Hello,

We rent welding cells to steel fabricators, and we want a six-axis MIG/MAG robot arm of our own. It should come with its wire feeder and spool holder, on a floor plate. We would take 300 a year. The machines go from hall to hall, between 5 and 40 °C, in spatter and grinding dust, and the people who use them don't own them. Cables torn off on fixtures are our commonest repair.

The wrist centre must reach at least 1,300 mm from the base's vertical axis, and the arm must turn through at least 300° about it. At full reach it should cross between seams at 3 m/s or more. It carries a 6 kg tool besides the torch, repeats within ±0.1 mm, and welds at 350 A, 60% duty. If the power fails, the arm must stay where it is.

These things are fixed. The tool face is ISO 9409-1-63-4-M6. Wire comes on 300 mm, 15 kg spools to ISO 544. Our halls have M20 floor anchors. The controller and the welding source stand apart; their leads end in two size 16B rectangular hoods and a 70–95 mm² welding plug. The floor plate may be 1 m square at most, and the whole robot 320 kg, because of our lifting gear.

Our fitters must be able to change any motor, or the arm's cables, on site with hand tools and a sling, without taking the arm off its base.

It should be a mid-priced machine: we won't pay for prestige, but a day's standstill costs us more than a better bearing. You build machines in small series and assemble them by hand, and 300 a year won't pay for hardened moulds or dies.

Regards,
Fleet manager

**Design reasoning**

**What the reach and the spool ask of the shoulder**

I start with the second axis, J2, because it lifts everything. I set J2 205 mm forward of the base axis, make the lower arm 635 mm long, and put the wrist centre 620 mm along a forearm that lies 220 mm off the elbow axis. The reach is then 205 + 635 + √(620² + 220²) = 1,498 mm.

For the masses I assume 20 kg of lower arm, 27 of elbow with its motors and feeder, 13 of forearm, 5 of wrist and torch, and the 6 kg tool. Stretched out level, J2 must hold 9.81 × (20×0.32 + 27×0.67 + 13×1.10 + 5×1.39 + 6×1.39) = about 530 N m. A coaxial cycloidal reducer rated at 600 N m, 1,500 peak, carries that with 12% in hand. Its 2 kW motor gives 9.5 × 102 = 970 N m, so the reducer is the limit.

That margin decides where the wire goes. A full spool on the elbow would add 15 × 9.81 × 0.53 = 78 N m and take J2 past its rating, so the spool sits on the turret. The feeder weighs only 4 kg and costs J2 only 21 N m, so it goes behind the elbow. There it can stand in line with the forearm axis and push wire straight into the torch cable. On the turret, its torch cable would have to bend with both J2 and J3. The price is a free loop of conduit, 2.0 m long, from spool to feeder. It hangs farther from the arm than any other line.

**Getting the leads through six axes**

A motor on the J1 axis would be simplest, but the leads would then loop round the outside. At a radius of 0.2 m, a turn of 334° needs 2π × 0.2 × 334/360 = 1.2 m of slack near the floor, where it gets torn. I take a hollow cycloidal reducer instead and stand the motor 100 mm off the axis, behind a 24:76 spur stage. The leads rise through a steel tube with a 51 mm bore and only twist. An acetal collar keeps them off its rim.

At J2 and J3 the motors lie on the axis on the left, and the bundle enters and leaves the lower arm on the same axes from the right. At J4 a belt drives a strain wave reducer with a 50 mm bore, and a nylon sleeve in it parts the torch cable from the wrist motors' leads.

The wrist is the tight place. A 60 mm motor in line with the tool flange would block the 26 mm torch cable. So both wrist motors lie across the root of the forearm, and belts under the side covers drive a flat reducer in each prong of a fork. The left one bends the wrist. The right one turns a bevel pair of 34 and 39 teeth round a tool flange with a 40 mm bore. The torch cable bows in the open fork: I reckon on 482 mm of it, and it needs 466 with J5 at its end. J6 turns when J5 moves, and the controller has to correct for that.

**Torque at the other joints**

J1 lifts nothing. With the arm out, its load is about 80 kg m², so the 490 N m rating gives 6 rad/s² and the 1,225 peak gives 15, before the motor's own inertia. At 169°/s the motor runs at 169/6 × 103 = 2,900 rpm, under its limit of 3,000.

J3 holds 9.81 × (27×0.03 + 13×0.47 + 5×0.76 + 6×0.76) = 150 N m, against 245. With the wrist bent square and the tool's weight taken at the tool face, J4 and J5 each hold about 9.81 × 11 × 0.1 = 11 N m, against 76 and 28. A 6 kg tool carried 100 mm off the J6 axis asks for 5.9 N m, against 13.

The lower arm is fastened to the J2 reducer by twelve M10 screws on a 100 mm circle. At 35 kN each and a friction of 0.15 they hold 12 × 35 × 0.15 × 50 = 3,150 N m, twice the peak. A dowel in a slot only clocks the joint. Hardened washers spread the heads' load on the aluminium.

**Castings, plate and bar**

Three hundred a year pays for sand-casting patterns but not for dies. Sand cores also give me the hollow links that the leads need. The base is grey iron, since its weight costs no motor torque. The turret is ductile iron, because it takes the blows of the J1 and J2 stops. Every casting beyond J2 is A356 aluminium, with walls of 8 mm in the lower arm, 7 in the elbow and 4 in the forearm covers. Most cast faces get 1.5° of draft, and most machined ones 3 mm of stock, 2 mm on the covers' joint.

At its waist the lower arm is about 153 × 79 mm. As a square-cornered box it sees 1,500,000 × 76.5 / 10.1 million = 11 MPa at J2's peak torque. The rounded corners and the hatch raise that somewhat, but stiffness and pouring set the wall, not strength.

Plates and brackets are laser-cut steel, bent once where they need a second face. The J1 gears are hobbed and case hardened. The sleeve, the belt guard and the hood's bush are printed in nylon, as their shapes would need moulds. Motors, reducers, bevel gears, bearings, belts, feeder and torch are bought.

The floor plate is 820 × 790 × 19 mm. If J2 brakes the upright arm at its peak, the arm, with 54 kg m and 51 kg m² about J2, also pushes sideways with 1,500 × 54 / 51 = 1,590 N, 0.44 m above the floor. The foot then sees about 1,500 + 1,590 × 0.44 + 71 × 9.81 × 0.205 = 2,340 N m. The robot's weight, acting 347 mm from the nearest plate edge, holds only 294 × 9.81 × 0.347 = 1,000 N m. The plate therefore has to be anchored, through six 22 mm holes.

**Rough use**

A milled block on the base stops J1, and rubber pads soften the blow. J3 has a padded stop at each end, and J2 has one at the back. Forward, J2 has none: a runaway arm comes down on the floor, the plate or the base. A stop couldn't spare anyone beneath it: at full reach the elbow, 439 mm up and 88 in radius, already leaves only 351 mm under it. The cell therefore needs a fence. Its gate is wired into the stop circuit and opens the drive contactors. Whoever teaches inside holds an enabling switch, which stands in for the gate, and the controller then keeps the arm to 250 mm/s. J4 to J6 end only at the controller's limits. That saves castings and weight, but it stays open: past those limits the torch cable and the wrist motors' leads would tear. The buyer has yet to confirm that the controller cuts the drives there; if it doesn't, these joints need stops.

The connector glands stand about 147 mm past the floor plate's edge, where a forklift would break them off. A bumper of 6.35 mm steel is therefore screwed to the plate and rises 130 mm in front of them. The leads lift out of its slots, which are 40 mm wide, and 47 mm are left to draw the plugs off. Across its four screw holes 216 mm of steel remain, so a push at the glands' height bends it at about 216 × 6.35² / 6 × 355 / 76 = 6,800 N. The slots leave tongues between them, and a push on the narrowest alone, 25 mm wide, bends that one at about 25 × 6.35² / 6 × 355 / 35 = 1,700 N. That stops a nudge, but not a truck at speed. The bumper has no ends, so a fork that comes from the side can still reach the plugs. The bumper must get ends before release.

**Building it and mending it**

The J1 reducer goes into the turret, the base is bolted on from below, and both go down on the floor plate's dowels. Then come the panel, the bumper, the J1 motor, the J2 drive and the lower arm. The upper arm is built on the bench and bolted on. Last come the harness, caps, feeder, torch and spool holder.

The J1 motor lifts out of the turret's tray with its pinion, and those of J2 and J3 draw out to the left with the arm slung. The J4 motor comes out to the rear once the feeder is off and the hood behind the motor is drawn back, and the wrist motors come out sideways on slotted plates. The caps over the lower arm's openings are split, so they come off round the bundle. Both harnesses end in plugs at the elbow. Those plugs are 32 mm across. Even with the welding lead and the hoses drawn out first, one beside the other 16 mm harness needs 48 mm. A 50 mm tube with a collar 1.5 mm thick would leave 47, and the jacket would have to give by a millimetre. The tube is therefore bored to 51 mm, which leaves it a wall of 2 mm, and the collar in it is 1 mm thick: its bore of 49 mm lets the plug by with 1 mm to spare. The other leads that stay in the tube, of 11, 6 and 4 mm, fit the gap on either side, which takes circles of 13.7, 9.6 and 5 mm. The leads to the J1 and J2 motors get their plugs only above the tube.

**Check against the brief**

- Reach: met, 1,498 mm. Turn about the base: met, 334°.
- Speed: met, 1.498 m × 2.95 rad/s = 4.4 m/s about J1.
- 6 kg tool: its weight is met on my estimated masses, with J2 the tightest joint. The links must be weighed. Its fixing is not yet met: the torch's adapter covers the tool face, so such a tool needs an adapter that carries both, whose shape waits for the tool's drawing.
- Repeatability: in doubt, and to be tested. The J1 gears have 0.2 mm of play between them, which is 0.2/76/32.54 × 1,498 = 0.12 mm at full reach. At the wire's tip, about 2,040 mm out, it is 0.165 mm. The bevels add 0.06/39 × 60 = 0.09 mm there, and no axis has an encoder on its output. That makes 0.26 mm between approaches from opposite sides, where ±0.1 allows 0.2, and the reducers' own play comes on top. But repeatability is measured from one side (ISO 9283), and there the teeth should settle on the same flanks each time. If the test shows otherwise, the J1 gears must be paired to less play.
- 350 A at 60%: to be tested. The torch is a 350 A one, whose duty must be settled with the order, and the 95 mm² lead has nothing to spare inside the bundle.
- Power failure: each of the six joint motors has a spring-applied brake. Holding is to be tested.
- Tool face, spools, anchors and plugs: met, with four M6 threads on a 63 mm circle round a 40 mm bore, a hub for 300 × 103 mm spools with a 52 mm bore, 22 mm holes for the M20 anchors, two 16B housings and a 70–95 mm² socket. The feeder needs one more lead from the welding source, with a 10-pole plug, to which the buyer hasn't agreed yet.
- Floor plate: met, 820 × 790 mm. The bumper reaches 200 mm past its edge, so that the two together take up 820 × 990 mm.
- Mass: met on estimate, 170 + 96 + 7 + 15 = 288 kg for arm, floor plate, bumper and welding gear, without wire. The conduit's sprung arm, the wrap and the bumper's ends must stay within the 32 kg left of the 320.
- Motors changed on site: met. Cables changed on site: met, with 1 mm to spare in the J1 tube's collar.
- Torn cables: not yet met. The torch cable runs inside except in the open fork and a short gap between feeder and hood, but the conduit loop, the bundle's bows at J2 and J3 and the short leads on the elbow stay exposed. A sprung arm on the turret must draw the loop in, and an open spiral wrap cover the rest, as a closed sleeve would keep the welding lead from cooling. The arm's place, length and spring and the wrap's size have still to be worked out; both must be tried through the robot's whole range, and the wrap at 350 A too.
- Heat, cold and dust: to be tested. Price: not costed.
- Standstill: not shown. The lives of the reducers, bearings, belts and moving leads have still to be worked out for a usual welding shift.

The model below doesn't yet have the sprung arm, the wrap, the bumper's ends or the adapter for a second tool. It isn't released until it has them all.

design.py (build123d, millimetres) builds the pieces and their assembly, and ends with product, the parts list, where each made piece names the folder of its shop programs. Its other words: bodies: what moves as one, the first standing still; joins: how the copies of a body hold; joints: a tree, each at 0 in the pose drawn; couples: gears, screws, belts and cables; cables: drawn only; order: each copy with the way it comes from, and how far; show: about six seconds of the product at work; stands: false if it is held, hung or bolted down; mounted: what a wall, door or bench holds; carries: the load of its use; yearly: how many are made in a year; spec: the ratings, loads, sizes and flows of such a product; drives: what moves each axis; tools: tool points with their payload. Part 1 of 6:

FILE: design.py
"""Six-axis MIG/MAG welding robot with hollow wrist, wire feeder and spool holder, on its floor plate."""
import functools
import math
from bisect import bisect
from itertools import accumulate
from typing import NamedTuple

from build123d import *


# ---- Axes. The arm points along -x. In a link's own frame X runs along the link, and Z along J2, to the robot's right.
SHOULDER_X, SHOULDER_Z = -205, 420
LOWER_ARM, ELBOW_OFFSET, FOREARM, FLANGE_X = 635, 220, 620, 100
SWING, LEAN, RISE, WRIST_BEND = 90, 42, 37, 72  # J1 from its zero, lower arm from upright, forearm from level, wrist down from the forearm
J1_RANGE, J2_RANGE, J3_RANGE, OVERRUN = 167, (-155, 90), (-80, 155), 2  # from each axis's zero; a stop stands so far past the range

# ---- Shop practice
DRAFT, STOCK, LEAD_IN = 1.5, 3, 0.5  # on castings; on their machined faces; at the mouth of a seat
FIT, PRESS, RUN = 0.04, 0.02, 0.1  # off a spigot's diameter; off the seat of a bearing's outer ring (N7), or onto it where the ring floats (H7); round a turning part of a bought unit
SLOT_PLAY, SLOT_FLOAT = 0.02, 2  # a slot is so much wider than its dowel, and so much longer than wide
SHIM, SHEET, THICK, HEAVY = 0.46, 3.04, 4.76, 6.35  # steel sheet
PITCH = {3: 0.5, 4: 0.7, 5: 0.8, 6: 1, 8: 1.25, 10: 1.5, 12: 1.75, 16: 2}
CLEARANCE = {3: 3.4, 4: 4.5, 5: 5.5, 6: 6.6, 8: 9, 10: 11, 12: 13.5, 16: 17.5}
CAP_HEAD = {3: (5.5, 2.5), 4: (7, 3), 5: (8.5, 4), 6: (10, 5), 8: (13, 6), 10: (16, 8), 16: (24, 14)}  # ISO 4762: head, key
WASHER = {5: (5.3, 10, 1), 8: (8.4, 16, 1.6), 10: (10.5, 20, 2), 12: (13, 24, 2.5), 16: (17, 30, 3)}  # ISO 7089


class Servo(NamedTuple):
    """An AC servo with brake and encoder, on a standard flange. z = 0 is the flange's face; the shaft points to +z.
    As is usual for robots, the shaft is ordered shorter than the catalogue's, with a shoulder and a tapped end"""
    frame: float
    length: float
    flange: float
    spigot: float
    spigot_h: float
    pcd: float
    screw: int
    shaft: float
    shoulder: float
    shaft_end: float
    key: float
    keyway_to: float
    end_screw: int
    brake: float
    encoder: float


SERVO_1500 = Servo(130, 155, 12, 110, 6, 145, 8, 22, 9, 34, 6, 13.8, 6, 25, 35)
SERVO_2000 = SERVO_1500._replace(length=175)
ENCODER_SCREWS = (114, 4, 45)  # round the encoder caps of these two: circle, count, first bearing
SERVO_200 = Servo(60, 110, 6.5, 50, 3, 70, 5, 14, 5, 19.5, 5, 9.3, 5, 26, 24)
SERVO_400 = SERVO_200._replace(length=134, shoulder=SERVO_200.shoulder + HEAVY, shaft_end=SERVO_200.shaft_end + HEAVY)  # its shaft reaches through a plate


class Cycloidal(NamedTuple):
    """A coaxial cycloidal reducer: its diameters, and its bolt circles as (diameter, count, thread, screw length)."""
    flange: float
    spigot: float
    carrier: float
    case_bolts: tuple
    carrier_bolts: tuple
    hub_wall: float


# ---- J2 and J3 drives; heights count from the motor's face
RV60, RV25 = Cycloidal(183, 148, 126, (167, 12, 8, 30), (100, 12, 10, 35), 18), Cycloidal(133, 106, 88, (121, 16, 5, 30), (70, 12, 8, 30), 16)
CASE_START, CASE_SEAT, CASE_FLANGE, CASE_END, HOUSING_END, SKIRT, OUTPUT, PILOT, INPUT_END = 22, 38, 18, 78, 62, 65, 83, 3, 74
J2_FACE, J3_FACE = 10, -4

# ---- J1 drive, a hollow cycloidal reducer behind a spur stage; heights count from the base's foot
J1_FLANGE_D, J1_SPIGOT_D, J1_CARRIER_D, J1_BORE, J1_INPUT_D, J1_INPUT_BORE = 222, 182, 150, 57, 92, 64
J1_CARRIER_Z, J1_FLANGE_T, J1_CASE_TOP, J1_INPUT_TOP = 101, 18, 166, 168
MODULE, PINION_TEETH, GEAR_TEETH, BACKLASH = 2, 24, 76, 0.1
GEAR_Z, PINION_FACE, PINION_HUB_D, GEAR_BORE, GEAR_SCREW_Z = (178, 192), 18, 36, J1_BORE, 184
GEAR_BEARING, GEAR_BEARING_Z, TUBE_SEAL = (65, 85, 10), 194, (55, 70, 7)  # 6813, pressed on the centre gear and floating in the turret; lip seal
J1_MOTOR_ANGLE, J1_MOTOR_Z = -105, 212
TUBE_D, TUBE_BORE, TUBE_TOP, TUBE_FLANGE, TUBE_O_RING = 55, 51, 220, (82, 5), (55, 2)
COLLAR_D, COLLAR_BORE, COLLAR_SPIGOT, COLLAR_LIP = 62, 49, 27, 7  # it keeps the leads off the tube's wall and rim, and passes a harness plug beside the other harness
GREASE_GALLERY, GREASE_PORT_R, CRANK_BORES = (96, 3), 45.5, (86, 3, 8)  # under the carrier: diameter, depth; the port in it; the carrier's ways into it: circle, count, diameter

# ---- Floor plate
PLATE_T, PLATE_SIZE, PLATE_CORNER, PLATE_MIDDLE = 19.05, (820, 790), 15, (63, 30)
ANCHOR_D, ANCHOR_PITCH = 22, (720, 320)
SPARE_HOLES = [(316, -288), (-204, -187)]  # M12, for the site's earth lead and a cable clip
# The bumper in front of the plugs, which reach out past the plate: half the outline of its base, from the bend; how far out its face stands, and its top
BUMPER, BUMPER_Y, BUMPER_TOP = [(190, 420), (330, 370), (330, 318), (200, 318), (200, 357)], 565, 130
BUMPER_SCREWS, BUMPER_SLOTS, BUMPER_SLOT = [(x, -338) for x in (-300, -230, 230, 300)], (-136, -62, 68, 133), (40, 44)  # the leads' slots: x; width and height of the floor
FOOT_DOWEL, FOOT_DOWEL_AT = (10, 28), [(168, 100), (-168, -100)]  # they put the base back where it stood: the first in a hole, the second in a slot

# ---- Base
BASE_R, BASE_H, BASE_WALL, FOOT_HALF, FOOT_T, FOOT_SEAT, FOOT_BOLT_PITCH = 176, 150, 8, 186, 26, 24, 300
BOX_HALF, BOX_H, BOX_FACE, BOX_FLARE, NECK_HALF, NECK_Y = 190, 144, -347, -280, 122, -212
DECK_Z, J1_PAD_R, J1_PAD_Z, BOX_WALL, BOX_WINDOW, BASE_RIB = (88, 102), 84, (84, 104), 12, (332, 96), (8, 26)
DRAIN_R, DRAIN_D, DRAIN_BEARINGS = 160, 8.5, (30, 90, 150)  # the turret drains into the base's well, and the well through its wall to the outside
CLAMP_BAND, BASE_CLAMP, BASE_CLAMP_AT, BASE_CLAMP_BOSS = (3, 20), 44, (-140, 52), (60, 24)  # band and width; bore; y and z of its boss under the deck. It grips all leads ahead of J1
STOP_BLOCK, STOP_BLOCK_R, STOP_Y = (32, 68, 33), 8, -232
STOP_Z, STOP_BOSS, STOP_BOSS_Z = 131, (76, 120), 108  # the floor of the block's pocket, and the boss under it
PANEL, PANEL_T, PANEL_Z = (368, 130), THICK, 79
EARTH_AT, EARTH_BOSS_D, EARTH_LUG = (-158, -304), 13, (12, 1, 22)
CONNECTOR_X, HATCH_X, CONNECTOR, CONNECTOR_CUTOUT, CONNECTOR_SCREWS = (-136, -62), 6, (44, 113), (35, 86), (32, 103)  # size 16B
FEEDER_SOCKET, WELD_SOCKET, SOCKET_HOLE, FITTINGS = (64, 106), (72, 60), 24, [(116, 112), (150, 112), (134, 76)]
BOARD, BOARD_T, BOARD_SCREW_PITCH, BOARD_HOLE, BOARD_PLUG_X, STANDOFF = (32, 82), 1.6, 72, 3.2, 9, (4.2, 10)
CELL_X, CELL_PEGS, CELL_PEG_D = -6, (6, 23.25), 2.6  # AA cell holder, Keystone 2460

# ---- Turret
BOWL_R, BOWL_WALL, BOWL_Z, TRAY_Z, RIM_R, RIM_FALL = 195, 9, (154, 278), (199, 208), 4, (25, 70, 26)  # the rim falls toward this bearing, from there, at that angle
GEAR_CASE_R, GEAR_ROOM_D, PINION_ROOM, PINION_FLOOR = 118, 168, 56, 164
HEAD_R, HEAD_RIM, MOTOR_RECESS_R, UPRIGHT_WALL, TRAY_TOP = 114, 11, 90, 9, 340
# Rows up the shoulder upright: z, front and rear x, left and right y, fullness (right, left), parting
UPRIGHT = [(158, -192, -60, -112, 74, (2.4, 2), 0), (200, -217, -72, -104, 74, (2.6, 2), 0), (240, -242, -82, -88, 74, (2.8, 2.1), 0),
           (280, -270, -88, -66, 74, (3.2, 2.3), 0), (320, -295, -91, -46, 74, (3.8, 2.8), 0), (370, -314, -91, -32, 74, (5, 4), 0),
           (412, -319, -91, -28, 74, (6, 5), 0), (534, -319, -91, -28, 74, (6, 5), 0)]
GUSSET, GUSSET_Y = [(-104, 203), (78, 203), (64, 262), (26, 334), (-104, 334)], (47, 56)
TURRET_LUG, TURRET_LUG_AT, LUG_WEB = (40, 30), (-204, 163), 24  # a web ties it to the deck and the gear case
STOP_PAD, STOP_PAD_AT = (16, 16, 6), (214, 156)  # a rubber pad on each flank of the lug: size; radius and height
J2_STOP, J2_STOP_Y, J2_PAD_Y = (20, 38), 71, 81  # a post on the gear case, beside the gusset, stops J2 at the back: size; its y and its pad's
SPOOL_PAD, SPOOL_PAD_Z, SPOOL_PAD_Y = (156, 84), 211, -198
CLIP_AT, CLIP_W, CLIP_FOOT, CLIP_Y, CLIP_HOLE_Z, CLIP_BEND_R, CLIP_SLOT = (115, 92), 60, 14, 67, 272, 5, 20  # the harness bracket; the leads go in by its slot
POST_W, POST_H, POST_FOOT, POST_SCREWS, POST_BOSS_R, POST_Y = 40, 76, (18, 16), (20, -6), 29, 132  # a clamp post; its foot reaches so far to its face and its toe; its screws' pitch and y
LEAD_CLAMP, LEAD_CLAMP_AT = 22, (103, 26, 285)  # the clamp of the J1 and J2 motors' leads: bore; radius and bearing from the J1 motor, and height

# ---- Spool holder
SPOOL_AT, SPOOL_COVER_R, SPOOL_COVER_DEPTH, SPOOL_COVER_WALL, SPOOL_COVER_DRAFT = (238, 318), 170, 128, 2, 3
SPOOL_SWEEP_R, SPOOL_LIP = 340, -60  # the cover opens out on this radius to a lip below its centre
SPOOL_ARM = [(335, 462), (100, 254), (-88, 254), (-88, 168), (150, 168), (450, 432)]
SPOOL_SHELF_Z, SPOOL_SHELF_Y, SPOOL_BEND_R = 495, -290, 11
SPOOL_MIDDLE, WIRE_GUIDE_L, WIRE_FUNNEL, WIRE_WINDOW = 68, 88, (18, 12), (50, 19)  # from the arm; under the shelf; diameter and length; the cover's window: diameter and bearing
OUTLET = (400, SPOOL_PAD_Y - HEAVY - SPOOL_MIDDLE)  # the guide stands over the middle of the winding

# ---- Lower arm. Rows: x, front and rear y, left and right z, fullness, parting
ARM_PARTING, ARM_WALL, ARM_END_R = 130, 8, (115, 88)
ARM = [(*row, 4.5, ARM_PARTING) for row in [
    (-115, -115, 115, 88, 184), (8, -115, 115, 88, 184), (60, -104, 106, 88, 184), (120, -88, 98, 92, 182), (200, -75, 94, 96, 179),
    (300, -64, 93, 98, 177), (390, -61, 92, 97, 176), (500, -68, 91, 92, 172), (590, -82, 89, 81, 168), (628, -88, 88, 78, 166), (723, -88, 88, 78, 166)]]
# Size, place, turn and z of the top. The first carries a zero plate, the second meets the J2 stop, and the third the J3 stops
ARM_LUGS = [((24, 26), (123, -47), -21, 78), ((34, 44), (140, 30), 0, 78), ((48, 18), (532, 0), 0, 76)]
SKIRT_R, CAP_Z, CAP_D, ARM_OPENING, GREASE_POCKET = (106, 82), (186, 168), 150, 122, (26, 6)
ARM_HATCH, ARM_HATCH_AT, ARM_HATCH_Z, ARM_HATCH_OPENING = (150, 100), (340, 15), 180, (116, 70)
ARM_BOSS, ARM_BOSS_AT, ARM_BOSS_Z, ARM_CLAMP, ARM_CLAMP_X, ARM_EARTH_X = (68, 22), (340, 37), 116, 38, 358, 315  # under the hatch, for the bundle's clamp and the earth screw
HARNESS_D, WELD_LEAD_D, HOSE_D, BUNDLE_D, GROMMET_HOLE = 16, 18, 6, 40, 46  # the bundle holds two harnesses, the welding lead, two hoses and an earth lead

# ---- Elbow housing, about J3. Rows up the neck: y, front and rear x (negated), left and right z, fullness, parting
ELBOW_WALL, J3_BOSS_R, BARREL_R, BARREL_X, TAIL_R, TAIL_BORE = 7, 86, 82, (62, 172, 221), 70, 112
NECK = [(*row, (5, 4), 0) for row in [
    (-86, -88, 86, -9, 63), (6, -116, 86, -10, 63), (60, -164, 58, -27, 63), (110, -201, -2, -44, 63), (150, -214, -58, -52, 61), (205, -215, -78, -56, 56)]]
J4_BELT_CENTRES, J4_MOTOR_ANGLE, J4_MOTOR_X, LOBE_R, LOBE_FRONT, BELT_ROOM_R, BELT_ROOM_X = 113.4, 8, 168, 47, 210, 30, (175, 200)
RAIL_X, RAIL, RAIL_Y, RAIL_REACH = (80, 144), (24, 22), 293, 88
J3_STOP, J3_STOP_AT, J3_STOP_ROOT = (22, 44), (104, 83), (92, 56)  # a lug with a pad at each end of J3: size; radius and z of its top; the same of its root in the boss
J4_STOP, J4_STOP_AT, J4_STOP_H = (36, 52), (200, 146), 82  # nothing meets this lug, as J4 ends at the controller's limits
FEEDER_LUG, FEEDER_LUG_AT, FEEDER_LUG_T = (72, 80), (-92, 32), 24
LEAD_PORT, LEAD_COVER_D, LEAD_OPENING, LEAD_PAD_Z = (124, 78), 72, 46, -38
# The junction plate lies on a window in the neck, outside the lower arm's sweep, and carries the sockets of both harnesses and the bundle's clamp
JUNCTION_AT, JUNCTION_TURN, JUNCTION_Z, JUNCTION_PITCH, JUNCTION_THREAD = (96, 126), 50, 64, 43, 32
JUNCTION_PLATE, JUNCTION_WINDOW, JUNCTION_SCREWS, JUNCTION_POST_W, JUNCTION_CLAMP_H = (108, 50), (82, 38), (94, 32), 38, 124
HOOD_WALL, HOOD_PLATE_T, HOOD_WAY, HOOD_LEAD_WAY = 4.5, 4, 49, 30
BUSH_D, BUSH_WALL, BUSH_FLANGE_T, BUSH_SCREW_PITCH, BUSH_WINDOW = 46, 2.5, 3, 60, (18, 10, 53)  # the window: width, from, to
# The wrist motors' leads plug in on the hood's bush, are tied to its shelf, and coil from there to a tie on the guide sleeve
WRIST_LEAD_D, COIL_R, COIL_PITCH, COIL_START, COIL_X, TIE = 7.5, 39, 21, 100, (86, 94), (4.8, 1.3)  # the start is a bearing from the J4 motor; a tie's width and thickness
WRIST_SOCKET, WRIST_SOCKET_AT, WRIST_SOCKET_X, WRIST_SOCKET_ENDS, WRIST_CUTOUT, SOCKET_WALL = (22, 8.5), (37, -12), (72.5, 85), (-9, 8, 19), (27.4, 8.9), (32, 2, 93)
SHELF_W, SHELF_T, BUSH_PLATE_R = 14, 4, 53
GUARD_R, GUARD_X, GUARD_WALL, GUARD_POST_D = 54, (168, 188), 2.5, 12  # the guard between those coils and the J4 belt
# The hood from the side: x from the J4 axis toward its motor, z along the barrel from J3
HOOD, HOOD_CORNER_R, HOOD_EDGE_R, HOOD_Y = [(-32, 130), (-32, 26), (76, -44), (154, -44), (154, 24), (84, 24), (44, 48), (44, 130)], 31, 27, (-40, 54)
HOOD_VENT_D, HOOD_VENT_AT = 6, (4, -10)

# ---- J4 drive: a 5M belt and a hollow strain wave reducer
J4_CASE_D, J4_RING_D, J4_INPUT_D, J4_BORE = 112, 142, 70, 50
BULKHEAD_X, J4_CASE_X, J4_RING_X, J4_INPUT_X = (194, 206), (204, 226), (214, 230), 188
BELT_PITCH, BELT_W, BELT_T, PITCH_LINE = 5, 9, 1.6, 0.57  # HTD 5M
GROOVE_DEPTH, GROOVE_R, GROOVE_FLARE, TOOTH_TIP_R = 2.16, 1.56, 7, 0.48  # the HTD 5M pulley's groove; each flank leans by the flare
PULLEY_TEETH, HOLLOW_PULLEY_TEETH, PULLEY_FLANGE, PULLEY_L, HOLLOW_PULLEY_L = 24, 48, (42, 3.5), 15, 11
J4_PLATE_R, J4_PLATE_EDGE, J4_MOTOR_TRAVEL, J4_PLATE_SCREWS = 46, -32, 8, ((26, 76), (-7, 0))  # about the motor, x away from J4
BELT_WINDOW_AT, BELT_COVER_X, BELT_COVER_EDGE, BELT_COVER_SCREWS = (4, 0), 208, -29, [(8, -38), (41, 0), (8, 38)]
SLEEVE_D, SLEEVE_X, SLEEVE_FLANGE, SLEEVE_WALL, SLEEVE_PEG = 48, (96, 290), (66, 3), 1.6, (4, 5, -28.5)  # the peg: diameter, length, y
SLEEVE_PLAY = 0.4  # the flange lies so far under the face that the J4 reducer is screwed to
DUCT_Y, DUCT_X, DUCT_EXIT = 13, 164, (246, 284, 20)  # the duct for the wrist motors' leads: its floor, its start, and its exit's from, to and width
DUCT_SLIT, DUCT_LEAD_Z, SLEEVE_TIE_X, SLEEVE_BEAD = 7, 3.9, 158, (49, 2)

# ---- Wire feeder and its bracket, about J3
FEEDER_BRACKET = [(70, -52), (96, -52), (250, 78), (282, 96)]  # back from J3, and up
FEEDER_SHELF_Y, FEEDER_SHELF_Z, FEEDER_BEND_R = 125, -76, 5
ROLLER_AT, ROLLER_R, FEEDER_MOTOR_R, FEEDER_INLET, FEEDER_OUTLET = (-186, 205), 15, 69, -284, -56
FEEDER_PLATE_Z, FEEDER_MOTOR_END, GAS_VALVE = (-66, -16), -112, (-72, 196, -44)
FEEDER_LID_STEP, FEEDER_GROMMET, FEEDER_GROMMET_AT = (44, 3), (16, 12, 11), (5, -29)  # the lid's raised middle: radius and height; the grommet of the motor's lead, from its axis

# ---- Forearm, about the J4 axis from the point above J3. Rows: x, lower and upper y
FORE_HALF, SEAM_Z, FORK_GAP, FORK_END_R, COVER_WALL, COVER_STOCK, COVER_SCREW_SEAT = 106, 82, 56, 63, 4, 2, 6
FORE_ROWS = [(222, -10, 136), (258, -12, 141), (300, 8, 139), (345, 18, 134), (400, 9, 124), (470, -12, 108), (560, -45, 86), (612, -61, 69), (684, -63, 63)]
FORE = [(*row, -FORE_HALF, FORE_HALF, 4.2, 0) for row in FORE_ROWS]
FORE_REAR, FORE_ENDS = 224, dict(start=(16, "y"), end=(FORK_END_R, "z"))
ROOT_X, ROOT_CONE, TUNNEL_X, TUNNEL_R, TUNNEL_ROOF, MOTOR_BOX_END = (223, 250), (345, 26), 256, 28, 27, 406
COVER_END_SCREWS = {(234, 46): 180, (671, 18): 20, (674, 2): 0}  # each with the bearing toward which its notch opens
COVER_SCREWS = [(250, 122), (345, 120), (450, 97), (555, 72), (250, 5), (335, 31), (450, 9), (555, -28), *COVER_END_SCREWS]
# The motor box and the belt pockets
MOTOR_BOX = [(252, 35), (399, 35), (399, 114), (345, 125), (300, 130), (236, 130), (236, 90), (252, 86)]
SADDLE_Y, POCKET_INSET, POCKET_FLOOR, FORK_PAD_Z, FORK_PAD_D, FORK_BORE = 10, 15, 63, 64, 96, 72  # the saddle lies on the guide sleeve, and shuts the box off from the arch
J5_MOTOR, J6_MOTOR, MOTOR_PAD_Z, MOTOR_PAD, MOTOR_WINDOW = (362, 72), (289, 78), 70, (106, 68), (68, 63)
MOTOR_PLATE, MOTOR_PLATE_T, MOTOR_PLATE_SCREWS, MOTOR_TRAVEL = (100, 67), HEAVY, (82, 40), 4  # the screws stand clear of the belt's runs

# ---- Wrist, about J5
WRIST_R, WRIST_FACE, WRIST_WALL_X, CHEEK_R, CHEEK_Z, CHEEK_STOCK, CAP_T = 54, 80, 20, 43, (42, 54), 4.5, 10
WRIST_LUG, WRIST_LUG_X, WRIST_LUG_Y = (26, 26), 64, 60
TOOL_FLANGE_D, TOOL_BORE, TOOL_PCD = 80, 40, 63  # ISO 9409-1-63-4-M6
# The J5 and J6 drives. Each prong holds a flat reducer; the right one turns the bevel pinion, so the bevels run at the speed of J6, 0.5 m/s at the most.
FLAT_FLANGE_D, FLAT_FLANGE_T, FLAT_OUTPUT_D, FLAT_TOP, FLAT_SPIGOT, FLAT_PCD, FLAT_GRIP = 92, 8, 62, 74, (16, 3), 27, 9
BEVEL_MODULE, BEVEL_TEETH, BEVEL_FACE, BEVEL_BACKLASH, RING_X, SHAFT_KEY, KEY_DEPTH = 2, (34, 39), 8, 0.06, 58, (11, 5), 3
FORK_BEARING, FLANGE_BEARING, FLANGE_BEARING_X = (55, 72, 9), (70, 86, 8), 70  # 6811; crossed rollers
NIP = 0.3  # the gap under the bearing cap and under the bevel ring: their screws load the bearing's rings, which may be 0.12 under their width
# The gear case is shut by two lip seals on the tool flange, by the sealed fork bearing and by a cap in its floor
RING_ROOM_D, RING_ROOM_X, GEAR_FLOOR, SEALING_CAP_D, WRIST_SEAL, FLANGE_SEAL = 82, 26.5, (26, 31), 37, (50, 58, 4), (80, 90, 5)
BELL_MOUTH = [(23.5, 21.5), (21, 33), (TOOL_BORE / 2, 45)]  # radius and x, where the torch cable enters the tool flange

# ---- Torch mount, from the tool flange
ADAPTER_T, ADAPTER_FLAT, HOLDER_W, CLAMP_X, CLAMP_H, CLAMP_GAP, TORCH_SHANK = 22, -30, 36, (100, 135), 15, 1, 19.05
ADAPTER_BORE, ADAPTER_SPIGOT, HOLDER_DOWEL_Z, SHANK_X, SHANK_CORE, SHANK_PIN = 36, 6, 13, (90, 140), 10, 3  # two dowels place the holder, and a pin in its seat the torch
HOLDER = [(2, -40), (106, -40), (135, -20), (135, -1), (100, -1), (100, -21), (35, -21), (26, -30), (2, -30)]
NECK_START, NECK_STRAIGHT, NECK_R, NECK_ANGLE, NECK_TAIL, NOZZLE = 272, 10, 80, 23, 40, (20, 86)

# ---- Zero plates: width, length and thickness; the engraved line's width and depth
ZERO_PLATE, ZERO_LINE, ZERO_NOTCH_W = (14, 8, 0.76), (0.2, 0.3), 3.175


# ---------------------------------------------------------------- lofted bodies
def section(x, y0, y1, z0, z1, n, mid, slope, side):
    """The outline across X at x: y0 to y1 wide at height mid, z0 to z1 high. n: 2 an ellipse, 3 full, 6 nearly square; (above, below) if they differ. Both halves lean in from mid by slope, the draft."""
    y, half, edges = (y0 + y1) / 2, (y1 - y0) / 2, []
    for high, power in zip((z1 - mid, z0 - mid), n if isinstance(n, tuple) else (n, n)):
        if abs(high) < 1e-6:
            edges.append(Edge.make_line((x, y1, mid), (x, y0, mid)))
            continue
        lean = min(slope * abs(high), 0.6 * half)
        turns = [k * math.pi / 400 for k in range(401)]
        rise = [abs(math.sin(t)) ** (2 / power) if 0 < k < 400 else 0 for k, t in enumerate(turns)]
        fine = [Vector(x, y + (half - lean * r) * math.copysign(abs(math.cos(t)) ** (2 / power), math.cos(t)), mid + high * r) for t, r in zip(turns, rise)]
        run = [0, *accumulate((b - a).length for a, b in zip(fine, fine[1:]))]
        spots = [(bisect(run, s := run[-1] * k / 12) - 1, s) for k in range(1, 12)]
        points = [fine[0], *(fine[i] + (fine[i + 1] - fine[i]) * ((s - run[i]) / (run[i + 1] - run[i])) for i, s in spots), fine[-1]]
        ways = [Vector(0, -lean, way * high).normalized() * (run[-1] / 12) for way in (1, -1)]
        edges.append(Edge.make_spline(points, ways, parameters=list(range(13)), scale=False))
    return Wire([edges[side < 0], Edge.make_line((x, y0, mid), (x, y1, mid))] if side else edges)


def rounded(s, depth, how):
    """Rows that close the end s over depth: a "dome", a barrel about "y" or "z" (which narrows at its tip, for draft), or "flat" with an edge of that radius."""
    x, y0, y1, z0, z1, n, mid = s
    y, out = (y0 + y1) / 2, []
    for f in (0.12, 0.2, 0.3, 0.4, 0.5, 0.6, 0.7, 0.8, 0.87, 0.93, 0.97, 0.99, 1):
        fy, fz = {"dome": (f, f), "y": (1, f), "z": (f, 1 - (1 - f) ** 4 * 1.3), "flat": (1, 1)}[how]
        edge = abs(depth) * (1 - f) * (how == "flat")
        out.append((x + depth * (1 - math.sqrt(1 - f * f)), y + (y0 - y) * fy + edge, y + (y1 - y) * fy - edge, mid + (z0 - mid) * fz + edge, mid + (z1 - mid) * fz - edge, n, mid))
    return out


def even(rows):
    """Rows at even steps, on curves that pass through the given ones and never overshoot them: a loft through uneven sections bulges."""
    flat = [(*r[:5], *(r[5] if isinstance(r[5], tuple) else (r[5], r[5])), r[6]) for r in rows]
    steps = [math.hypot(b[0] - a[0], max(abs(v - u) for u, v in zip(a[1:5], b[1:5]))) for a, b in zip(flat, flat[1:])]
    rates = [[(v - u) / h for u, v in zip(a, b)] for a, b, h in zip(flat, flat[1:], steps)]
    slopes = [rates[0], *([2 * p * q / (p + q) if p * q > 0 else 0 for p, q in zip(a, b)] for a, b in zip(rates, rates[1:])), rates[-1]]
    out, count = [], min(max(round(sum(steps) / 15), 20), 40)
    for i in range(count):
        s, k = i * sum(steps) / (count - 1), 0
        while k < len(steps) - 1 and s > steps[k]:
            s, k = s - steps[k], k + 1
        t, h = s / steps[k], steps[k]
        r = [(1 + 2 * t) * (1 - t) ** 2 * a + t * (1 - t) ** 2 * h * p + t * t * (3 - 2 * t) * b + t * t * (t - 1) * h * q for a, b, p, q in zip(flat[k], flat[k + 1], slopes[k], slopes[k + 1])]
        out.append((*r[:5], (r[5], r[6]), r[7]))
    return out


def laid(rows, wall, start, end, past):
    rows = [(*r[:5], r[5] if len(r) > 5 else 2.5, r[6] if len(r) > 6 else (r[3] + r[4]) / 2) for r in rows]
    if wall:
        slope = lambda k, i: (rows[min(k + 1, len(rows) - 1)][i] - rows[max(k - 1, 0)][i]) / (rows[min(k + 1, len(rows) - 1)][0] - rows[max(k - 1, 0)][0])
        rows = [(r[0], *(r[i] + wall * math.hypot(1, slope(k, i)) * (1 if i % 2 else -1) for i in range(1, 5)), *r[5:]) for k, r in enumerate(rows)]
    for way, how in ((1, start), (-1, end)):
        first, rest = (rows[0], rows[1:]) if way > 0 else (rows[-1], rows[-2::-1])
        first = (first[0] + way * (wall if how else -past * bool(wall)), *first[1:])
        rows = ((rounded(first, way * max(how[0] - wall, 1), how[1]) if how else [first]) + rest)[::way]
    return even(rows)


def body(rows, wall=0.0, start=None, end=None, side=0, past=1.0, draft=1.5, at=Plane.XY):
    """A smooth solid along X through rows (x, y0, y1, z0, z1, n, mid); n and mid may be left off; mid = z0 (a flat bottom) is for solid bodies with square or dome ends only.
    start, end: (depth, "dome", "y", "z" or "flat") closes that end inside the first or last x, round or with an edge radius, and the next row lies further in than depth; None cuts it square and leaves it open.
    With wall: the room inside, which runs past an open end. side: 1 or -1 gives only what lies above or below mid; a room then reaches 1 past it, so that a half shell is the one less the other. at: where X, Y and Z lie."""
    rows = [(*r[:6], r[6] - side * bool(wall)) for r in laid(rows, wall, start, end, past)]
    near = [(rows[max(k - 1, 0)], rows[min(k + 1, len(rows) - 1)]) for k in range(len(rows))]
    steep = [min(math.hypot(1, max(abs(b[1] - a[1]), abs(b[2] - a[2])) / (b[0] - a[0])), 4) for a, b in near]
    return Solid.make_loft([at * section(*r, math.tan(math.radians(draft)) * s, side) for r, s in zip(rows, steep)])


# ---------------------------------------------------------------- planes, sketches and features
def polar(r, angle, centre=(0, 0)):
    return centre[0] + r * math.cos(math.radians(angle)), centre[1] + r * math.sin(math.radians(angle))


def ring(pcd, count, start=0, centre=(0, 0)):
    return [polar(pcd / 2, start + 360 * k / count, centre) for k in range(count)]


def corners(size, at=(0, 0)):
    return [(at[0] + i * size[0] / 2, at[1] + j * size[1] / 2) for i, j in ((-1, -1), (1, -1), (1, 1), (-1, 1))]


def level(z, at=(0, 0), turn=0):
    """The plane at height z that looks up."""
    return Plane((*at, z), (*polar(1, turn), 0), (0, 0, 1))


def under(z, at=(0, 0), turn=0):
    """The plane at height z that looks down."""
    return Plane((*at, z), (*polar(1, turn), 0), (0, 0, -1))


def across(x, at=(0, 0), way=1):
    """The plane square to X at x that looks forward (way 1) or back; at: its origin's y and z."""
    return Plane((x, *at), (0, 1, 0), (way, 0, 0))


def side(y, at=(0, 0), way=-1):
    """The plane square to Y at y that looks to -y, or with way 1 to +y; at: its origin's x and z."""
    return Plane((at[0], y, at[1]), (1, 0, 0), (0, way, 0))


def flipped(plane, z=0):
    """The plane z above the given one, looking back at it."""
    return Plane(plane.offset(z).origin, plane.x_dir, -plane.z_dir)


def rim(plane, angle, r, z, tilt=0):
    """The plane that looks outward at r and z on a rim about the given plane's normal, leaning toward that normal by tilt."""
    out, up = polar(1, tilt)
    return Plane(plane.location * Plane((*polar(r, angle), z), (*polar(1, angle + 90), 0), (*polar(out, angle), up)).location)


def outline(points, radius=0, plane=Plane.XY):
    """A closed sketch through the points, with its corners rounded."""
    with BuildSketch(plane) as sketch:
        with BuildLine():
            Polyline(*points, close=True)
        make_face()
        if radius:
            fillet(sketch.vertices(), radius)
    return sketch.sketch


def oblong(size, at=(0, 0), radius=0, plane=Plane.XY):
    return outline(corners(size, at), radius, plane)


def prism(sketch, plane, z0, z1):
    """The solid of a sketch, drawn on XY, from z0 to z1 above the plane."""
    return Solid.extrude(plane.offset(z0) * sketch.face(), plane.z_dir * (z1 - z0))


def oval(r1, r2, length):
    """The outline round two circles, the second one length along x."""
    angle = math.degrees(math.acos((r1 - r2) / length))
    a, b, c, d = polar(r1, angle), polar(r1, -angle), polar(r2, -angle, (length, 0)), polar(r2, angle, (length, 0))
    with BuildSketch() as sketch:
        with BuildLine():
            ThreePointArc(a, (-r1, 0), b)
            Line(b, c)
            ThreePointArc(c, (length + r2, 0), d)
            Line(d, a)
        make_face()
    return sketch.sketch


def chamfered(profile):
    """A half section of (radius, height) points; a third number chamfers that corner."""
    out = []
    for k, (r, z, *c) in enumerate(profile):
        here = Vector(r, z)
        ways = [(Vector(*profile[(k + i) % len(profile)][:2]) - here).normalized() for i in (-1, 1)]
        out += [tuple(here + way * c[0])[:2] for way in ways] if c else [(r, z)]
    return out


def spun(profile, plane=Plane.XY):
    """The solid that a half section sweeps about the plane's normal."""
    return Solid.revolve(Face(Wire.make_polygon([plane.from_local_coords((r, 0, z)) for r, z in chamfered(profile)])), 360, Axis(plane.origin, plane.z_dir))


def rod(d, z0, z1, plane=Plane.XY, bore=0):
    return spun([(bore / 2, z0), (d / 2, z0), (d / 2, z1), (bore / 2, z1)], plane)


def lean(depth):
    return abs(depth) * math.tan(math.radians(DRAFT))


def boss(r, z0, z1, plane=Plane.XY):
    """A round boss of radius r at z1 that widens by the draft toward z0."""
    return spun([(0, z0), (r + lean(z1 - z0), z0), (r, z1), (0, z1)], plane)


def pad(size, at, radius, z0, z1, plane=Plane.XY):
    """An oblong pad of that size at z1 that widens by the draft toward z0."""
    return Solid.make_loft([oblong((size[0] + 2 * m, size[1] + 2 * m), at, radius + m, plane.offset(z)).wire() for z, m in ((z0, lean(z1 - z0)), (z1, 0))], True)


def slab(z0, z1, plane=Plane.XY):
    return prism(oblong((2000, 2000)), plane, z0, z1)


def turn(profile):
    """Revolves a half section about Z, in the piece that is being built."""
    revolve(outline(chamfered(profile), plane=Plane.XZ), Axis.Z)


class Seat(NamedTuple):
    """Round faces, bores or holes. The plane is the finished face and looks out of the metal; stock is cleared to "above" over it."""
    plane: Plane
    d: float
    depth: float = 0
    above: float = 0
    lead: float = 0
    spots: list = [(0, 0)]

    def profile(self):
        r = self.d / 2
        mouth = [(r + self.lead, self.above)] * bool(self.above) + [(r + self.lead, 0), (r, -self.lead)] if self.lead else [(r, self.above)]
        return [(0, self.above), *mouth, (r, -self.depth), (0, -self.depth)]

    def solids(self):
        return [spun(self.profile(), self.plane.shift_origin(self.plane.from_local_coords(p))) for p in self.spots]


def holes(plane, spots, d, depth, above=0):
    return Seat(plane, d, depth, above, spots=spots)


class Slot(NamedTuple):
    """A blind slot for a dowel, along the plane's x. It points at the pilot or pin that centres the piece, so that the dowel only clocks it"""
    plane: Plane
    d: float
    depth: float

    def sketch(self):
        with BuildSketch(self.plane) as sketch:
            SlotCenterToCenter(SLOT_FLOAT, self.d + SLOT_PLAY)
        return sketch.sketch

    def solids(self):
        return [Solid.extrude(self.sketch().face(), self.plane.z_dir * -self.depth)]


def slotted(hole, toward=(0, 0)):
    """The slot that stands in the place of a dowel's hole."""
    at, centre = (hole.plane.from_local_coords(p) for p in (*hole.spots, toward))
    return Slot(Plane(at, centre - at, hole.plane.z_dir), hole.d, hole.depth)


class Bolts(NamedTuple):
    """Screws and their tapped holes. The plane is the tapped face; grip: what they clamp; through: the wall, if the holes run through it; drilled: the depth, if a hole runs on past its thread."""
    plane: Plane
    spots: list
    d: int
    length: float
    grip: float
    through: float = 0
    fine: float = 0
    drilled: float = 0

    def pitch(self):
        return self.fine or PITCH[self.d]

    def thread_depth(self):
        return self.through or math.ceil(2 * (self.length - self.grip + 1.6 * self.pitch())) / 2

    def drill_depth(self):
        return self.through or self.drilled or math.ceil(2 * (self.thread_depth() + 1.6 * self.pitch())) / 2

    def core(self):
        return round(self.d - self.pitch() + 0.01, 1)

    def profile(self):
        tap, drill, r = self.thread_depth(), self.drill_depth(), self.core() / 2
        return [(0, 0), (self.d / 2, 0), (self.d / 2, -tap), *([(0, -tap)] if self.through else [(r, -tap), (r, -drill), (0, -drill - r * math.tan(math.radians(20)))])]

    solids = Seat.solids

    def clear(self, plane=None):
        """The clearance holes in the clamped piece, down from the plane on which the heads bear."""
        return holes(plane or self.plane.offset(self.grip), self.spots, CLEARANCE[self.d], self.grip)

    def on(self, plane):
        return self._replace(plane=plane)

    def threads(self):
        return [{"male": False, "d": self.d, "pitch": self.pitch(), "from": tuple(self.plane.from_local_coords(p)),
                 "to": tuple(self.plane.from_local_coords((*p, -self.thread_depth())))} for p in self.spots]

    def studs(self):
        """The outside threads that go into these holes."""
        return [{**t, "male": True} for t in self._replace(through=self.length).threads()]


def cut(*features):
    """Takes seats, holes, threads and solids out of the piece that is being built."""
    add([s for f in features for s in f.solids()], mode=Mode.SUBTRACT)


def keyway(servo, z0, z1):
    return prism(oblong((servo.keyway_to, servo.key), (servo.keyway_to / 2, 0)), Plane.XY, z0, z1)


def link_frame(origin, angle):
    """The frame of a link whose X rises by that angle from the product's +x."""
    return Plane(origin, (math.cos(math.radians(angle)), 0, math.sin(math.radians(angle))), (0, 1, 0)).location


on_base = Pos(0, 0, PLATE_T)
on_arm = link_frame((SHOULDER_X, 0, PLATE_T + SHOULDER_Z), 90 - LEAN)
on_elbow = link_frame((on_arm * Pos(LOWER_ARM, 0)).position, 180 - RISE)
on_fore = on_elbow * Pos(0, ELBOW_OFFSET)
on_wrist = on_fore * Pos(FOREARM, 0) * Rot(0, 0, -WRIST_BEND)
on_tool = on_wrist * Pos(FLANGE_X, 0)

# The faces that the motors stand on, each looking along its shaft
J1_MOTOR = polar(MODULE * (PINION_TEETH + GEAR_TEETH) / 2, J1_MOTOR_ANGLE)
J1_SEAT = under(J1_MOTOR_Z, J1_MOTOR, J1_MOTOR_ANGLE + 90)
J2_SEAT = side(J2_FACE, (SHOULDER_X, SHOULDER_Z), 1)
J3_SEAT = level(J3_FACE, turn=90)
J4_AXIS = across(0, (ELBOW_OFFSET, 0))
J4_BELT_PLANE = Plane(J4_AXIS.origin, (0, *polar(1, J4_MOTOR_ANGLE - 90)), (1, 0, 0))
J4_SEAT = J4_BELT_PLANE.shift_origin(J4_BELT_PLANE.from_local_coords((J4_BELT_CENTRES, 0))).offset(J4_MOTOR_X)
J4_PLATE_FACE = J4_SEAT.offset(-MOTOR_PLATE_T)
J5_SEAT, J6_SEAT = under(-MOTOR_PAD_Z, J5_MOTOR), level(MOTOR_PAD_Z, J6_MOTOR)
HUBS = [(level(J2_FACE), RV60), (level(J3_FACE, (LOWER_ARM, 0)), RV25)]
PANEL_FACE = side(BOX_FACE, (0, PANEL_Z))
SPOOL_FACE = side(SPOOL_PAD_Y)
JUNCTION_FACE = level(JUNCTION_Z, JUNCTION_AT, JUNCTION_TURN)
JUNCTION_WALL_Y = JUNCTION_PLATE[1] / 2 + CLIP_BEND_R

# J6 has one plate, and a notch in the tool flange. Those of J3 and J6, and the second ones of J1 and J5
ZERO_FACES = {"Stop block": [level(STOP_BLOCK[2], (0, -26))],
              "Turret": [rim(Plane.XY, 0, BOWL_R - 0.4, 172), rim(side(0, (SHOULDER_X, SHOULDER_Z), 1), LEAN + ARM_LUGS[0][2] - 90, 110.4, 40, 8)],
              "Lower arm": [rim(Plane.XY, ARM_LUGS[0][2], 143.4, 84), rim(level(0, (LOWER_ARM, 0)), 180, SKIRT_R[1] - 0.2, 68)],
              "Elbow housing": [rim(Plane.XY, -90, 82.2, 40, 11), rim(J4_AXIS, -137, BARREL_R - 0.4, 216)],
              "Forearm": [rim(across(0), -137, BARREL_R - 1.4, 228), rim(level(0, (FOREARM, 0)), 0, 61.3, -65, -5)],
              "Wrist body": [rim(across(0), -90, WRIST_R - 0.5, 70)],
              "Bearing cap": [level(WRIST_FACE + CAP_T, (49.5, 0), 90)]}


def zero_flats(piece):
    """The shallow flats that a casting has for its zero plates."""
    return [prism(oblong((ZERO_PLATE[0] + 1, ZERO_PLATE[1] + 1)), face, 0, 3) for face in ZERO_FACES[piece]]


def motor_bolts(seat, servo, length, through=0):
    return Bolts(flipped(seat), ring(servo.pcd, 4, 45), servo.screw, length, servo.flange, through)


def case_bolts(seat, rv):
    pcd, count, d, length = rv.case_bolts
    return Bolts(seat.offset(CASE_SEAT), ring(pcd, count, 15), d, length, CASE_FLANGE)


def carrier_bolts(seat, rv):
    pcd, count, d, length = rv.carrier_bolts
    return Bolts(seat.offset(OUTPUT), ring(pcd, count, 180 / count), d, length, rv.hub_wall + WASHER[d][2])


def dowel(bolts, d=6):
    """The hole for the pin that clocks a bolt circle, on that circle, in the tapped face."""
    return holes(bolts.plane, [(math.hypot(*bolts.spots[0]), 0)], d, d + 1)


def dowel_mate(bolts, d=6):
    return dowel(bolts, d)._replace(plane=flipped(bolts.plane))


def lug_flank(k):
    """From the lower arm's middle to the rear flank of one of its lugs."""
    size, at, _, _ = ARM_LUGS[k]
    return at[1] + size[1] / 2


def clamp_reach(bore):
    """From the middle of a cable clamp to its screw."""
    return bore / 2 + 13


def clamp_height(bore):
    """From the face that a cable clamp is screwed to, to its middle."""
    return bore / 2 + CLAMP_BAND[0] + RUN


def plug(plane, spots, wall):
    """A grease plug's thread; the plug sits flush, in thread sealant. Each gear case has a port on each side of its gears, so that new grease drives the old out."""
    return Bolts(plane, spots, 8, 8, 0, wall)


# ---------------------------------------------------------------- screwed joints, each in its link's frame
FOOT_BOLTS = Bolts(level(0), corners((FOOT_BOLT_PITCH,) * 2), 16, 45, FOOT_SEAT + WASHER[16][2], PLATE_T)
BUMPER_BOLTS = Bolts(level(0), BUMPER_SCREWS, 10, 20, HEAVY, PLATE_T)
PANEL_BOLTS = Bolts(PANEL_FACE, corners((350, 114)) + corners((70, 114), (6, 0))[1:3] + corners((198, 114))[::3], 5, 12, PANEL_T)
PANEL_FRONT = PANEL_FACE.offset(PANEL_T)
CONNECTOR_BOLTS = Bolts(PANEL_FRONT, [p for x in CONNECTOR_X for p in corners(CONNECTOR_SCREWS, (x, 0))], 4, 10, 5, PANEL_T)
HATCH_BOLTS = Bolts(PANEL_FRONT, corners(CONNECTOR_SCREWS, (HATCH_X, 0)), 4, 8, SHEET, PANEL_T)
SOCKETS = [(x, z - PANEL_Z) for x, z in (FEEDER_SOCKET, WELD_SOCKET)]
SOCKET_BOLTS = Bolts(PANEL_FRONT, [p for at in SOCKETS for p in corners((27, 27), at)], 3, 6, 2.5, PANEL_T)
FITTING_THREADS = Bolts(PANEL_FRONT, [(x, z - PANEL_Z) for x, z in FITTINGS], 12, 0, 0, PANEL_T, fine=1)
BOARD_BOLTS = Bolts(flipped(PANEL_FRONT, SHEET - STANDOFF[1]), [(HATCH_X, k * BOARD_SCREW_PITCH / 2) for k in (-1, 1)], 3, 6, BOARD_T)
EARTH_BOLT = Bolts(side(EARTH_AT[1], (EARTH_AT[0], PANEL_Z)), [(0, 0)], 6, 10, EARTH_LUG[1])
ARM_EARTH_BOLT = EARTH_BOLT.on(level(ARM_BOSS_Z, (ARM_EARTH_X, ARM_BOSS_AT[1]), 90))
CLAMP_FACES = [under(BASE_CLAMP_AT[1], (0, BASE_CLAMP_AT[0])), level(ARM_BOSS_Z, (ARM_CLAMP_X, ARM_BOSS_AT[1] - clamp_reach(ARM_CLAMP)), 90)]
CABLE_CLAMP_BOLTS = [Bolts(face, [(clamp_reach(bore), 0)], 6, 12, CLAMP_BAND[0]) for face, bore in zip(CLAMP_FACES, (BASE_CLAMP, ARM_CLAMP))]
# Two posts in the turret's tray take the twist of J1: the first clamps the bundle, the second the leads of the J1 and J2 motors
POST_SEATS = [level(J1_MOTOR_Z, (CLIP_AT[0] - clamp_height(ARM_CLAMP) - POST_FOOT[0], POST_Y), -90),
              level(J1_MOTOR_Z, polar(LEAD_CLAMP_AT[0] + clamp_height(LEAD_CLAMP) + POST_FOOT[0], LEAD_CLAMP_AT[1], J1_MOTOR), LEAD_CLAMP_AT[1] + 90)]
POST_BOLTS = [Bolts(seat, [(k * POST_SCREWS[0] / 2, POST_SCREWS[1]) for k in (-1, 1)], 6, 12, THICK, wall) for seat, wall in zip(POST_SEATS, (J1_MOTOR_Z - TRAY_Z[0], 0))]

POST_THREADS = Bolts(Plane((0, POST_FOOT[0], 0), (0, 0, -1), (0, 1, 0)), [(J1_MOTOR_Z - z + clamp_reach(bore), 0) for z, bore in ((CLIP_HOLE_Z, ARM_CLAMP), (LEAD_CLAMP_AT[2], LEAD_CLAMP))], 6, 10, CLAMP_BAND[0], THICK)
JUNCTION_BOLTS = Bolts(JUNCTION_FACE, corners(JUNCTION_SCREWS), 5, 16, THICK, 14)
JUNCTION_THREADS = Bolts(level(THICK), [(k * JUNCTION_PITCH / 2, 0) for k in (-1, 1)], JUNCTION_THREAD, 0, 0, THICK, fine=1.5)  # power, signals
JUNCTION_CLAMP_THREAD = Bolts(Plane((0, JUNCTION_WALL_Y, JUNCTION_CLAMP_H), (1, 0, 0), (0, -1, 0)), [(clamp_reach(ARM_CLAMP), 0)], 6, 10, CLAMP_BAND[0], THICK)
STOP_BOLTS = Bolts(level(STOP_Z, (0, STOP_Y)), [(0, -8), (0, 19)], 10, 35, STOP_BLOCK[2] - 10.5)
TUBE_BOLTS = Bolts(under(J1_PAD_Z[0]), ring(70, 4, 45), 4, 12, TUBE_FLANGE[1])
J1_CARRIER_BOLTS = Bolts(under(J1_CARRIER_Z), ring(118, 8, 22.5), 10, 35, J1_CARRIER_Z - J1_PAD_Z[0])
J1_CASE_BOLTS = Bolts(under(BOWL_Z[0], turn=J1_MOTOR_ANGLE), ring(204, 8, 22.5), 10, 35, J1_FLANGE_T)
GEAR_TURN = J1_MOTOR_ANGLE + 180 / GEAR_TEETH  # a tooth of the centre gear points at the pinion
GEAR_BOLTS = Bolts(level(J1_INPUT_TOP, turn=GEAR_TURN), ring(80, 6), 5, 25, GEAR_SCREW_Z - J1_INPUT_TOP)
J1_MOTOR_BOLTS = motor_bolts(J1_SEAT, SERVO_1500, 20)  # blind: two of them stand over the gear case
DECK_PLUGS = plug(level(DECK_Z[1]), ring(280, 4, 45), DECK_Z[1] - DECK_Z[0])  # they shut the holes by which the base is held for milling
J1_PLUGS = plug(level(TRAY_Z[1]), [(66, -14), (30, 70)], TRAY_Z[1] - GEAR_BEARING_Z)
GREASE_PORT = Bolts(under(J1_PAD_Z[0]), [(GREASE_PORT_R, 0)], 8, 8, 0, J1_CARRIER_Z - J1_PAD_Z[0], fine=1)  # J1 is filled and drained here, from the panel; the plugs over its gears vent it
J2_VENT = plug(flipped(J2_SEAT), [(0, SERVO_2000.frame / 2 + 4.5)], CASE_START - 1)
J3_VENT = Bolts(side(-J3_BOSS_R, (0, J3_FACE + 14)), [(0, 0)], 8, 8, -1, drilled=J3_BOSS_R - RV25.spigot / 2 + 3)
CLIP_BOLTS = Bolts(level(J1_MOTOR_Z, CLIP_AT), [(-16, 0), (16, 0)], 6, 12, THICK, J1_MOTOR_Z - TRAY_Z[0])
SPOOL_ARM_BOLTS = Bolts(SPOOL_FACE, corners((112, 52), (0, SPOOL_PAD_Z)), 8, 20, HEAVY, 24)
SPOOL_COVER_BOLTS = Bolts(SPOOL_FACE.offset(HEAVY), ring(180, 2, 42, SPOOL_AT), 5, 8, SPOOL_COVER_WALL + WASHER[5][2], HEAVY)
J2_MOTOR_BOLTS, J2_CASE_BOLTS = motor_bolts(J2_SEAT, SERVO_2000, 25), case_bolts(J2_SEAT, RV60)
HUB_BOLTS = [carrier_bolts(*hub) for hub in HUBS]
HUB_PLUGS = [plug(seat.offset(OUTPUT + rv.hub_wall + STOCK), [(0, 0)], rv.hub_wall + STOCK - GREASE_POCKET[1]) for seat, rv in HUBS]
LUG_THREADS = [Bolts(under(z, at), [(0, 0)], 6, 8, 0) for _, at, _, z in ARM_LUGS]  # spare, for the user's clips
CAP_BOLTS = [Bolts(level(z, (x, 0)), ring(136, 6), 4, 12, SHEET, 14) for x, z in zip((0, LOWER_ARM), CAP_Z)]
ARM_HATCH_BOLTS = Bolts(level(ARM_HATCH_Z, ARM_HATCH_AT), corners((128, 84)) + [(0, -42), (0, 42)], 4, 12, SHEET, 14)
J3_MOTOR_BOLTS, J3_CASE_BOLTS = motor_bolts(J3_SEAT, SERVO_1500, 25), case_bolts(J3_SEAT, RV25)
LEAD_BOLTS = Bolts(under(LEAD_PAD_Z, LEAD_PORT), ring(60, 6, 15), 4, 12, THICK)
LEAD_THREAD = Bolts(LEAD_BOLTS.plane.offset(THICK), [(0, 0)], 32, 0, 0, THICK, fine=1.5)
BRACKET_BOLTS = Bolts(under(J3_FACE, FEEDER_LUG_AT), corners((26, 52), (-6, 0)), 8, 20, THICK)
FEEDER_BOLTS = Bolts(side(FEEDER_SHELF_Y, (ROLLER_AT[0], -44)), corners((120, 32)), 6, 12, THICK)
FEEDER_MOTOR_BOLTS = Bolts(level(FEEDER_PLATE_Z[0], ROLLER_AT), [polar(33, a) for a in (200, 270, 340)], 5, 60, FEEDER_PLATE_Z[1] - FEEDER_PLATE_Z[0])
HOOD_BOLTS = Bolts(flipped(J4_AXIS, BARREL_X[0]), [polar(63, a) for a in (-30, -90, -150, 165)], 4, 12, HOOD_PLATE_T)
BUSH_BOLTS = Bolts(level(BARREL_X[0]), ring(BUSH_SCREW_PITCH, 2, 90), 3, 8, BUSH_FLANGE_T, HOOD_PLATE_T + 1)
J4_PLATE_BOLTS = Bolts(flipped(J4_SEAT), corners(*J4_PLATE_SCREWS), 5, 16, MOTOR_PLATE_T + WASHER[5][2])
J4_MOTOR_BOLTS = motor_bolts(J4_PLATE_FACE, SERVO_400, 12, MOTOR_PLATE_T)
BELT_COVER_BOLTS = Bolts(J4_SEAT.offset(BELT_COVER_X - J4_MOTOR_X), BELT_COVER_SCREWS, 4, 12, SHEET)
J4_CASE_BOLTS = Bolts(flipped(J4_AXIS, J4_CASE_X[0]), ring(96, 8, 22.5), 5, 20, J4_CASE_X[0] - BULKHEAD_X[0])
GUARD_BOLTS = Bolts(flipped(J4_AXIS, BULKHEAD_X[0]), [polar(GUARD_R - GUARD_POST_D / 2, a) for a in (0, -90, 180)], 4, 16, 8, J4_CASE_BOLTS.grip)
HOLLOW_PULLEY_BOLTS = Bolts(flipped(J4_AXIS, J4_INPUT_X), ring(60, 4, 45), 4, 20, HOLLOW_PULLEY_L)
J4_RING_BOLTS = Bolts(across(J4_RING_X[1], way=-1), ring(130, 12, 15), 5, 25, J4_RING_X[1] - J4_RING_X[0])
FORE_COVER_BOLTS = [Bolts(level(SEAM_Z), COVER_SCREWS, 4, 16, COVER_SCREW_SEAT), Bolts(under(-SEAM_Z), [(x, -y) for x, y in COVER_SCREWS], 4, 16, COVER_SCREW_SEAT)]
PLATE_BOLTS = [Bolts(seat, corners(MOTOR_PLATE_SCREWS), 5, 16, MOTOR_PLATE_T + WASHER[5][2]) for seat in (J5_SEAT, J6_SEAT)]
WRIST_MOTOR_BOLTS = [motor_bolts(seat, SERVO_200, 12, MOTOR_PLATE_T) for seat in (J5_SEAT, J6_SEAT)]
FLAT_CASE_BOLTS = [Bolts(plane, ring(82, 8, 22.5), 4, 16, FLAT_FLANGE_T, FORK_PAD_Z - FORK_GAP) for plane in (under(-FORK_PAD_Z, (FOREARM, 0)), level(FORK_PAD_Z, (FOREARM, 0)))]
J5_OUTPUT_BOLTS, J6_OUTPUT_BOLTS = (Bolts(plane, ring(FLAT_PCD, 8, 22.5), 5, 16, FLAT_GRIP) for plane in (level(-CHEEK_Z[1]), under(CHEEK_Z[1])))
WRIST_PLUGS = [plug(side(y, (WRIST_LUG_X, 0), math.copysign(1, y)), [(0, 0)], abs(y) - RING_ROOM_D / 2 + 1) for y in (WRIST_LUG_Y, -WRIST_R)]
BEARING_CAP_BOLTS = Bolts(across(WRIST_FACE), ring(98, 8, 22.5), 4, 20, CAP_T)
FLANGE_BOLTS = Bolts(across(FLANGE_BEARING_X), ring(60, 8, 22.5), 4, 30, 22)
ADAPTER_BOLTS = Bolts(across(0), ring(TOOL_PCD, 4, 45), 6, 25, ADAPTER_T - 6.5)
HOLDER_BOLTS = Bolts(side(ADAPTER_FLAT, (ADAPTER_T / 2, 0)), [(0, -5.5), (0, 5.5)], 5, 18, ADAPTER_FLAT - HOLDER[0][1], 14)
HOLDER_DOWELS = holes(HOLDER_BOLTS.plane, [(0, -HOLDER_DOWEL_Z), (0, HOLDER_DOWEL_Z)], 4, 5)
SHANK_DOWEL = holes(side(-TORCH_SHANK / 2, (sum(CLAMP_X) / 2, 0), 1), [(0, 0)], 4, 8 - SHANK_PIN + 0.5, 1)
CLAMP_BOLTS = Bolts(side(-CLAMP_GAP, (sum(CLAMP_X) / 2, 0), 1), corners((18, 27), (-2, 0)), 4, 25, CLAMP_H + 2 * CLAMP_GAP)


def joint_seats(seat, rv, face_d, housing_d):
    """What a housing has for a coaxial motor and reducer: the motor's side, then the reducer's. The smaller pilot runs through, so that both are finished from one side."""
    near, far, step = flipped(seat), seat.offset(CASE_SEAT), CASE_START - 1 if rv.spigot > SERVO_1500.spigot else SERVO_1500.spigot_h + 0.5
    return ([Seat(near, face_d, above=40), Seat(near, SERVO_1500.spigot, step, lead=LEAD_IN)],
            [Seat(seat.offset(HOUSING_END), housing_d, above=2 * STOCK), Seat(far, rv.flange + 5, above=HOUSING_END - CASE_SEAT), Seat(far, rv.spigot, CASE_SEAT - step, lead=LEAD_IN)])


# ---------------------------------------------------------------- base
def box_plan(inset=0):
    """The plan of the connector box and its neck, at the parting."""
    rear = BOX_FACE + BOX_WALL if inset else BOX_FACE - 2 * STOCK
    half = [(NECK_HALF - inset, -60), (NECK_HALF - inset, NECK_Y - inset * 0.4), (BOX_HALF - inset, BOX_FLARE - inset * 0.4), (BOX_HALF - inset, rear)]
    return outline([(-x, y) for x, y in half] + half[::-1], 8, level(-STOCK))


@functools.cache
def base_skin():
    with BuildPart() as skin:
        extrude(box_plan(), BOX_H + STOCK, dir=(0, 0, 1), taper=DRAFT)
        fillet(skin.edges().group_by(Axis.Z)[-1], 3)
        add(boss(BASE_R, -STOCK, BASE_H))
        add(pad((2 * FOOT_HALF, FOOT_HALF - BOX_FLARE + 30), (0, (FOOT_HALF + BOX_FLARE - 30) / 2), 28, -STOCK, FOOT_T))
        cut(boss(BASE_R - BASE_WALL - 2, BASE_H + 1, DECK_Z[1]))  # the reducer's well
        add(boss(J1_PAD_R, DECK_Z[1] - 1, J1_PAD_Z[1] + STOCK))
    return skin.part
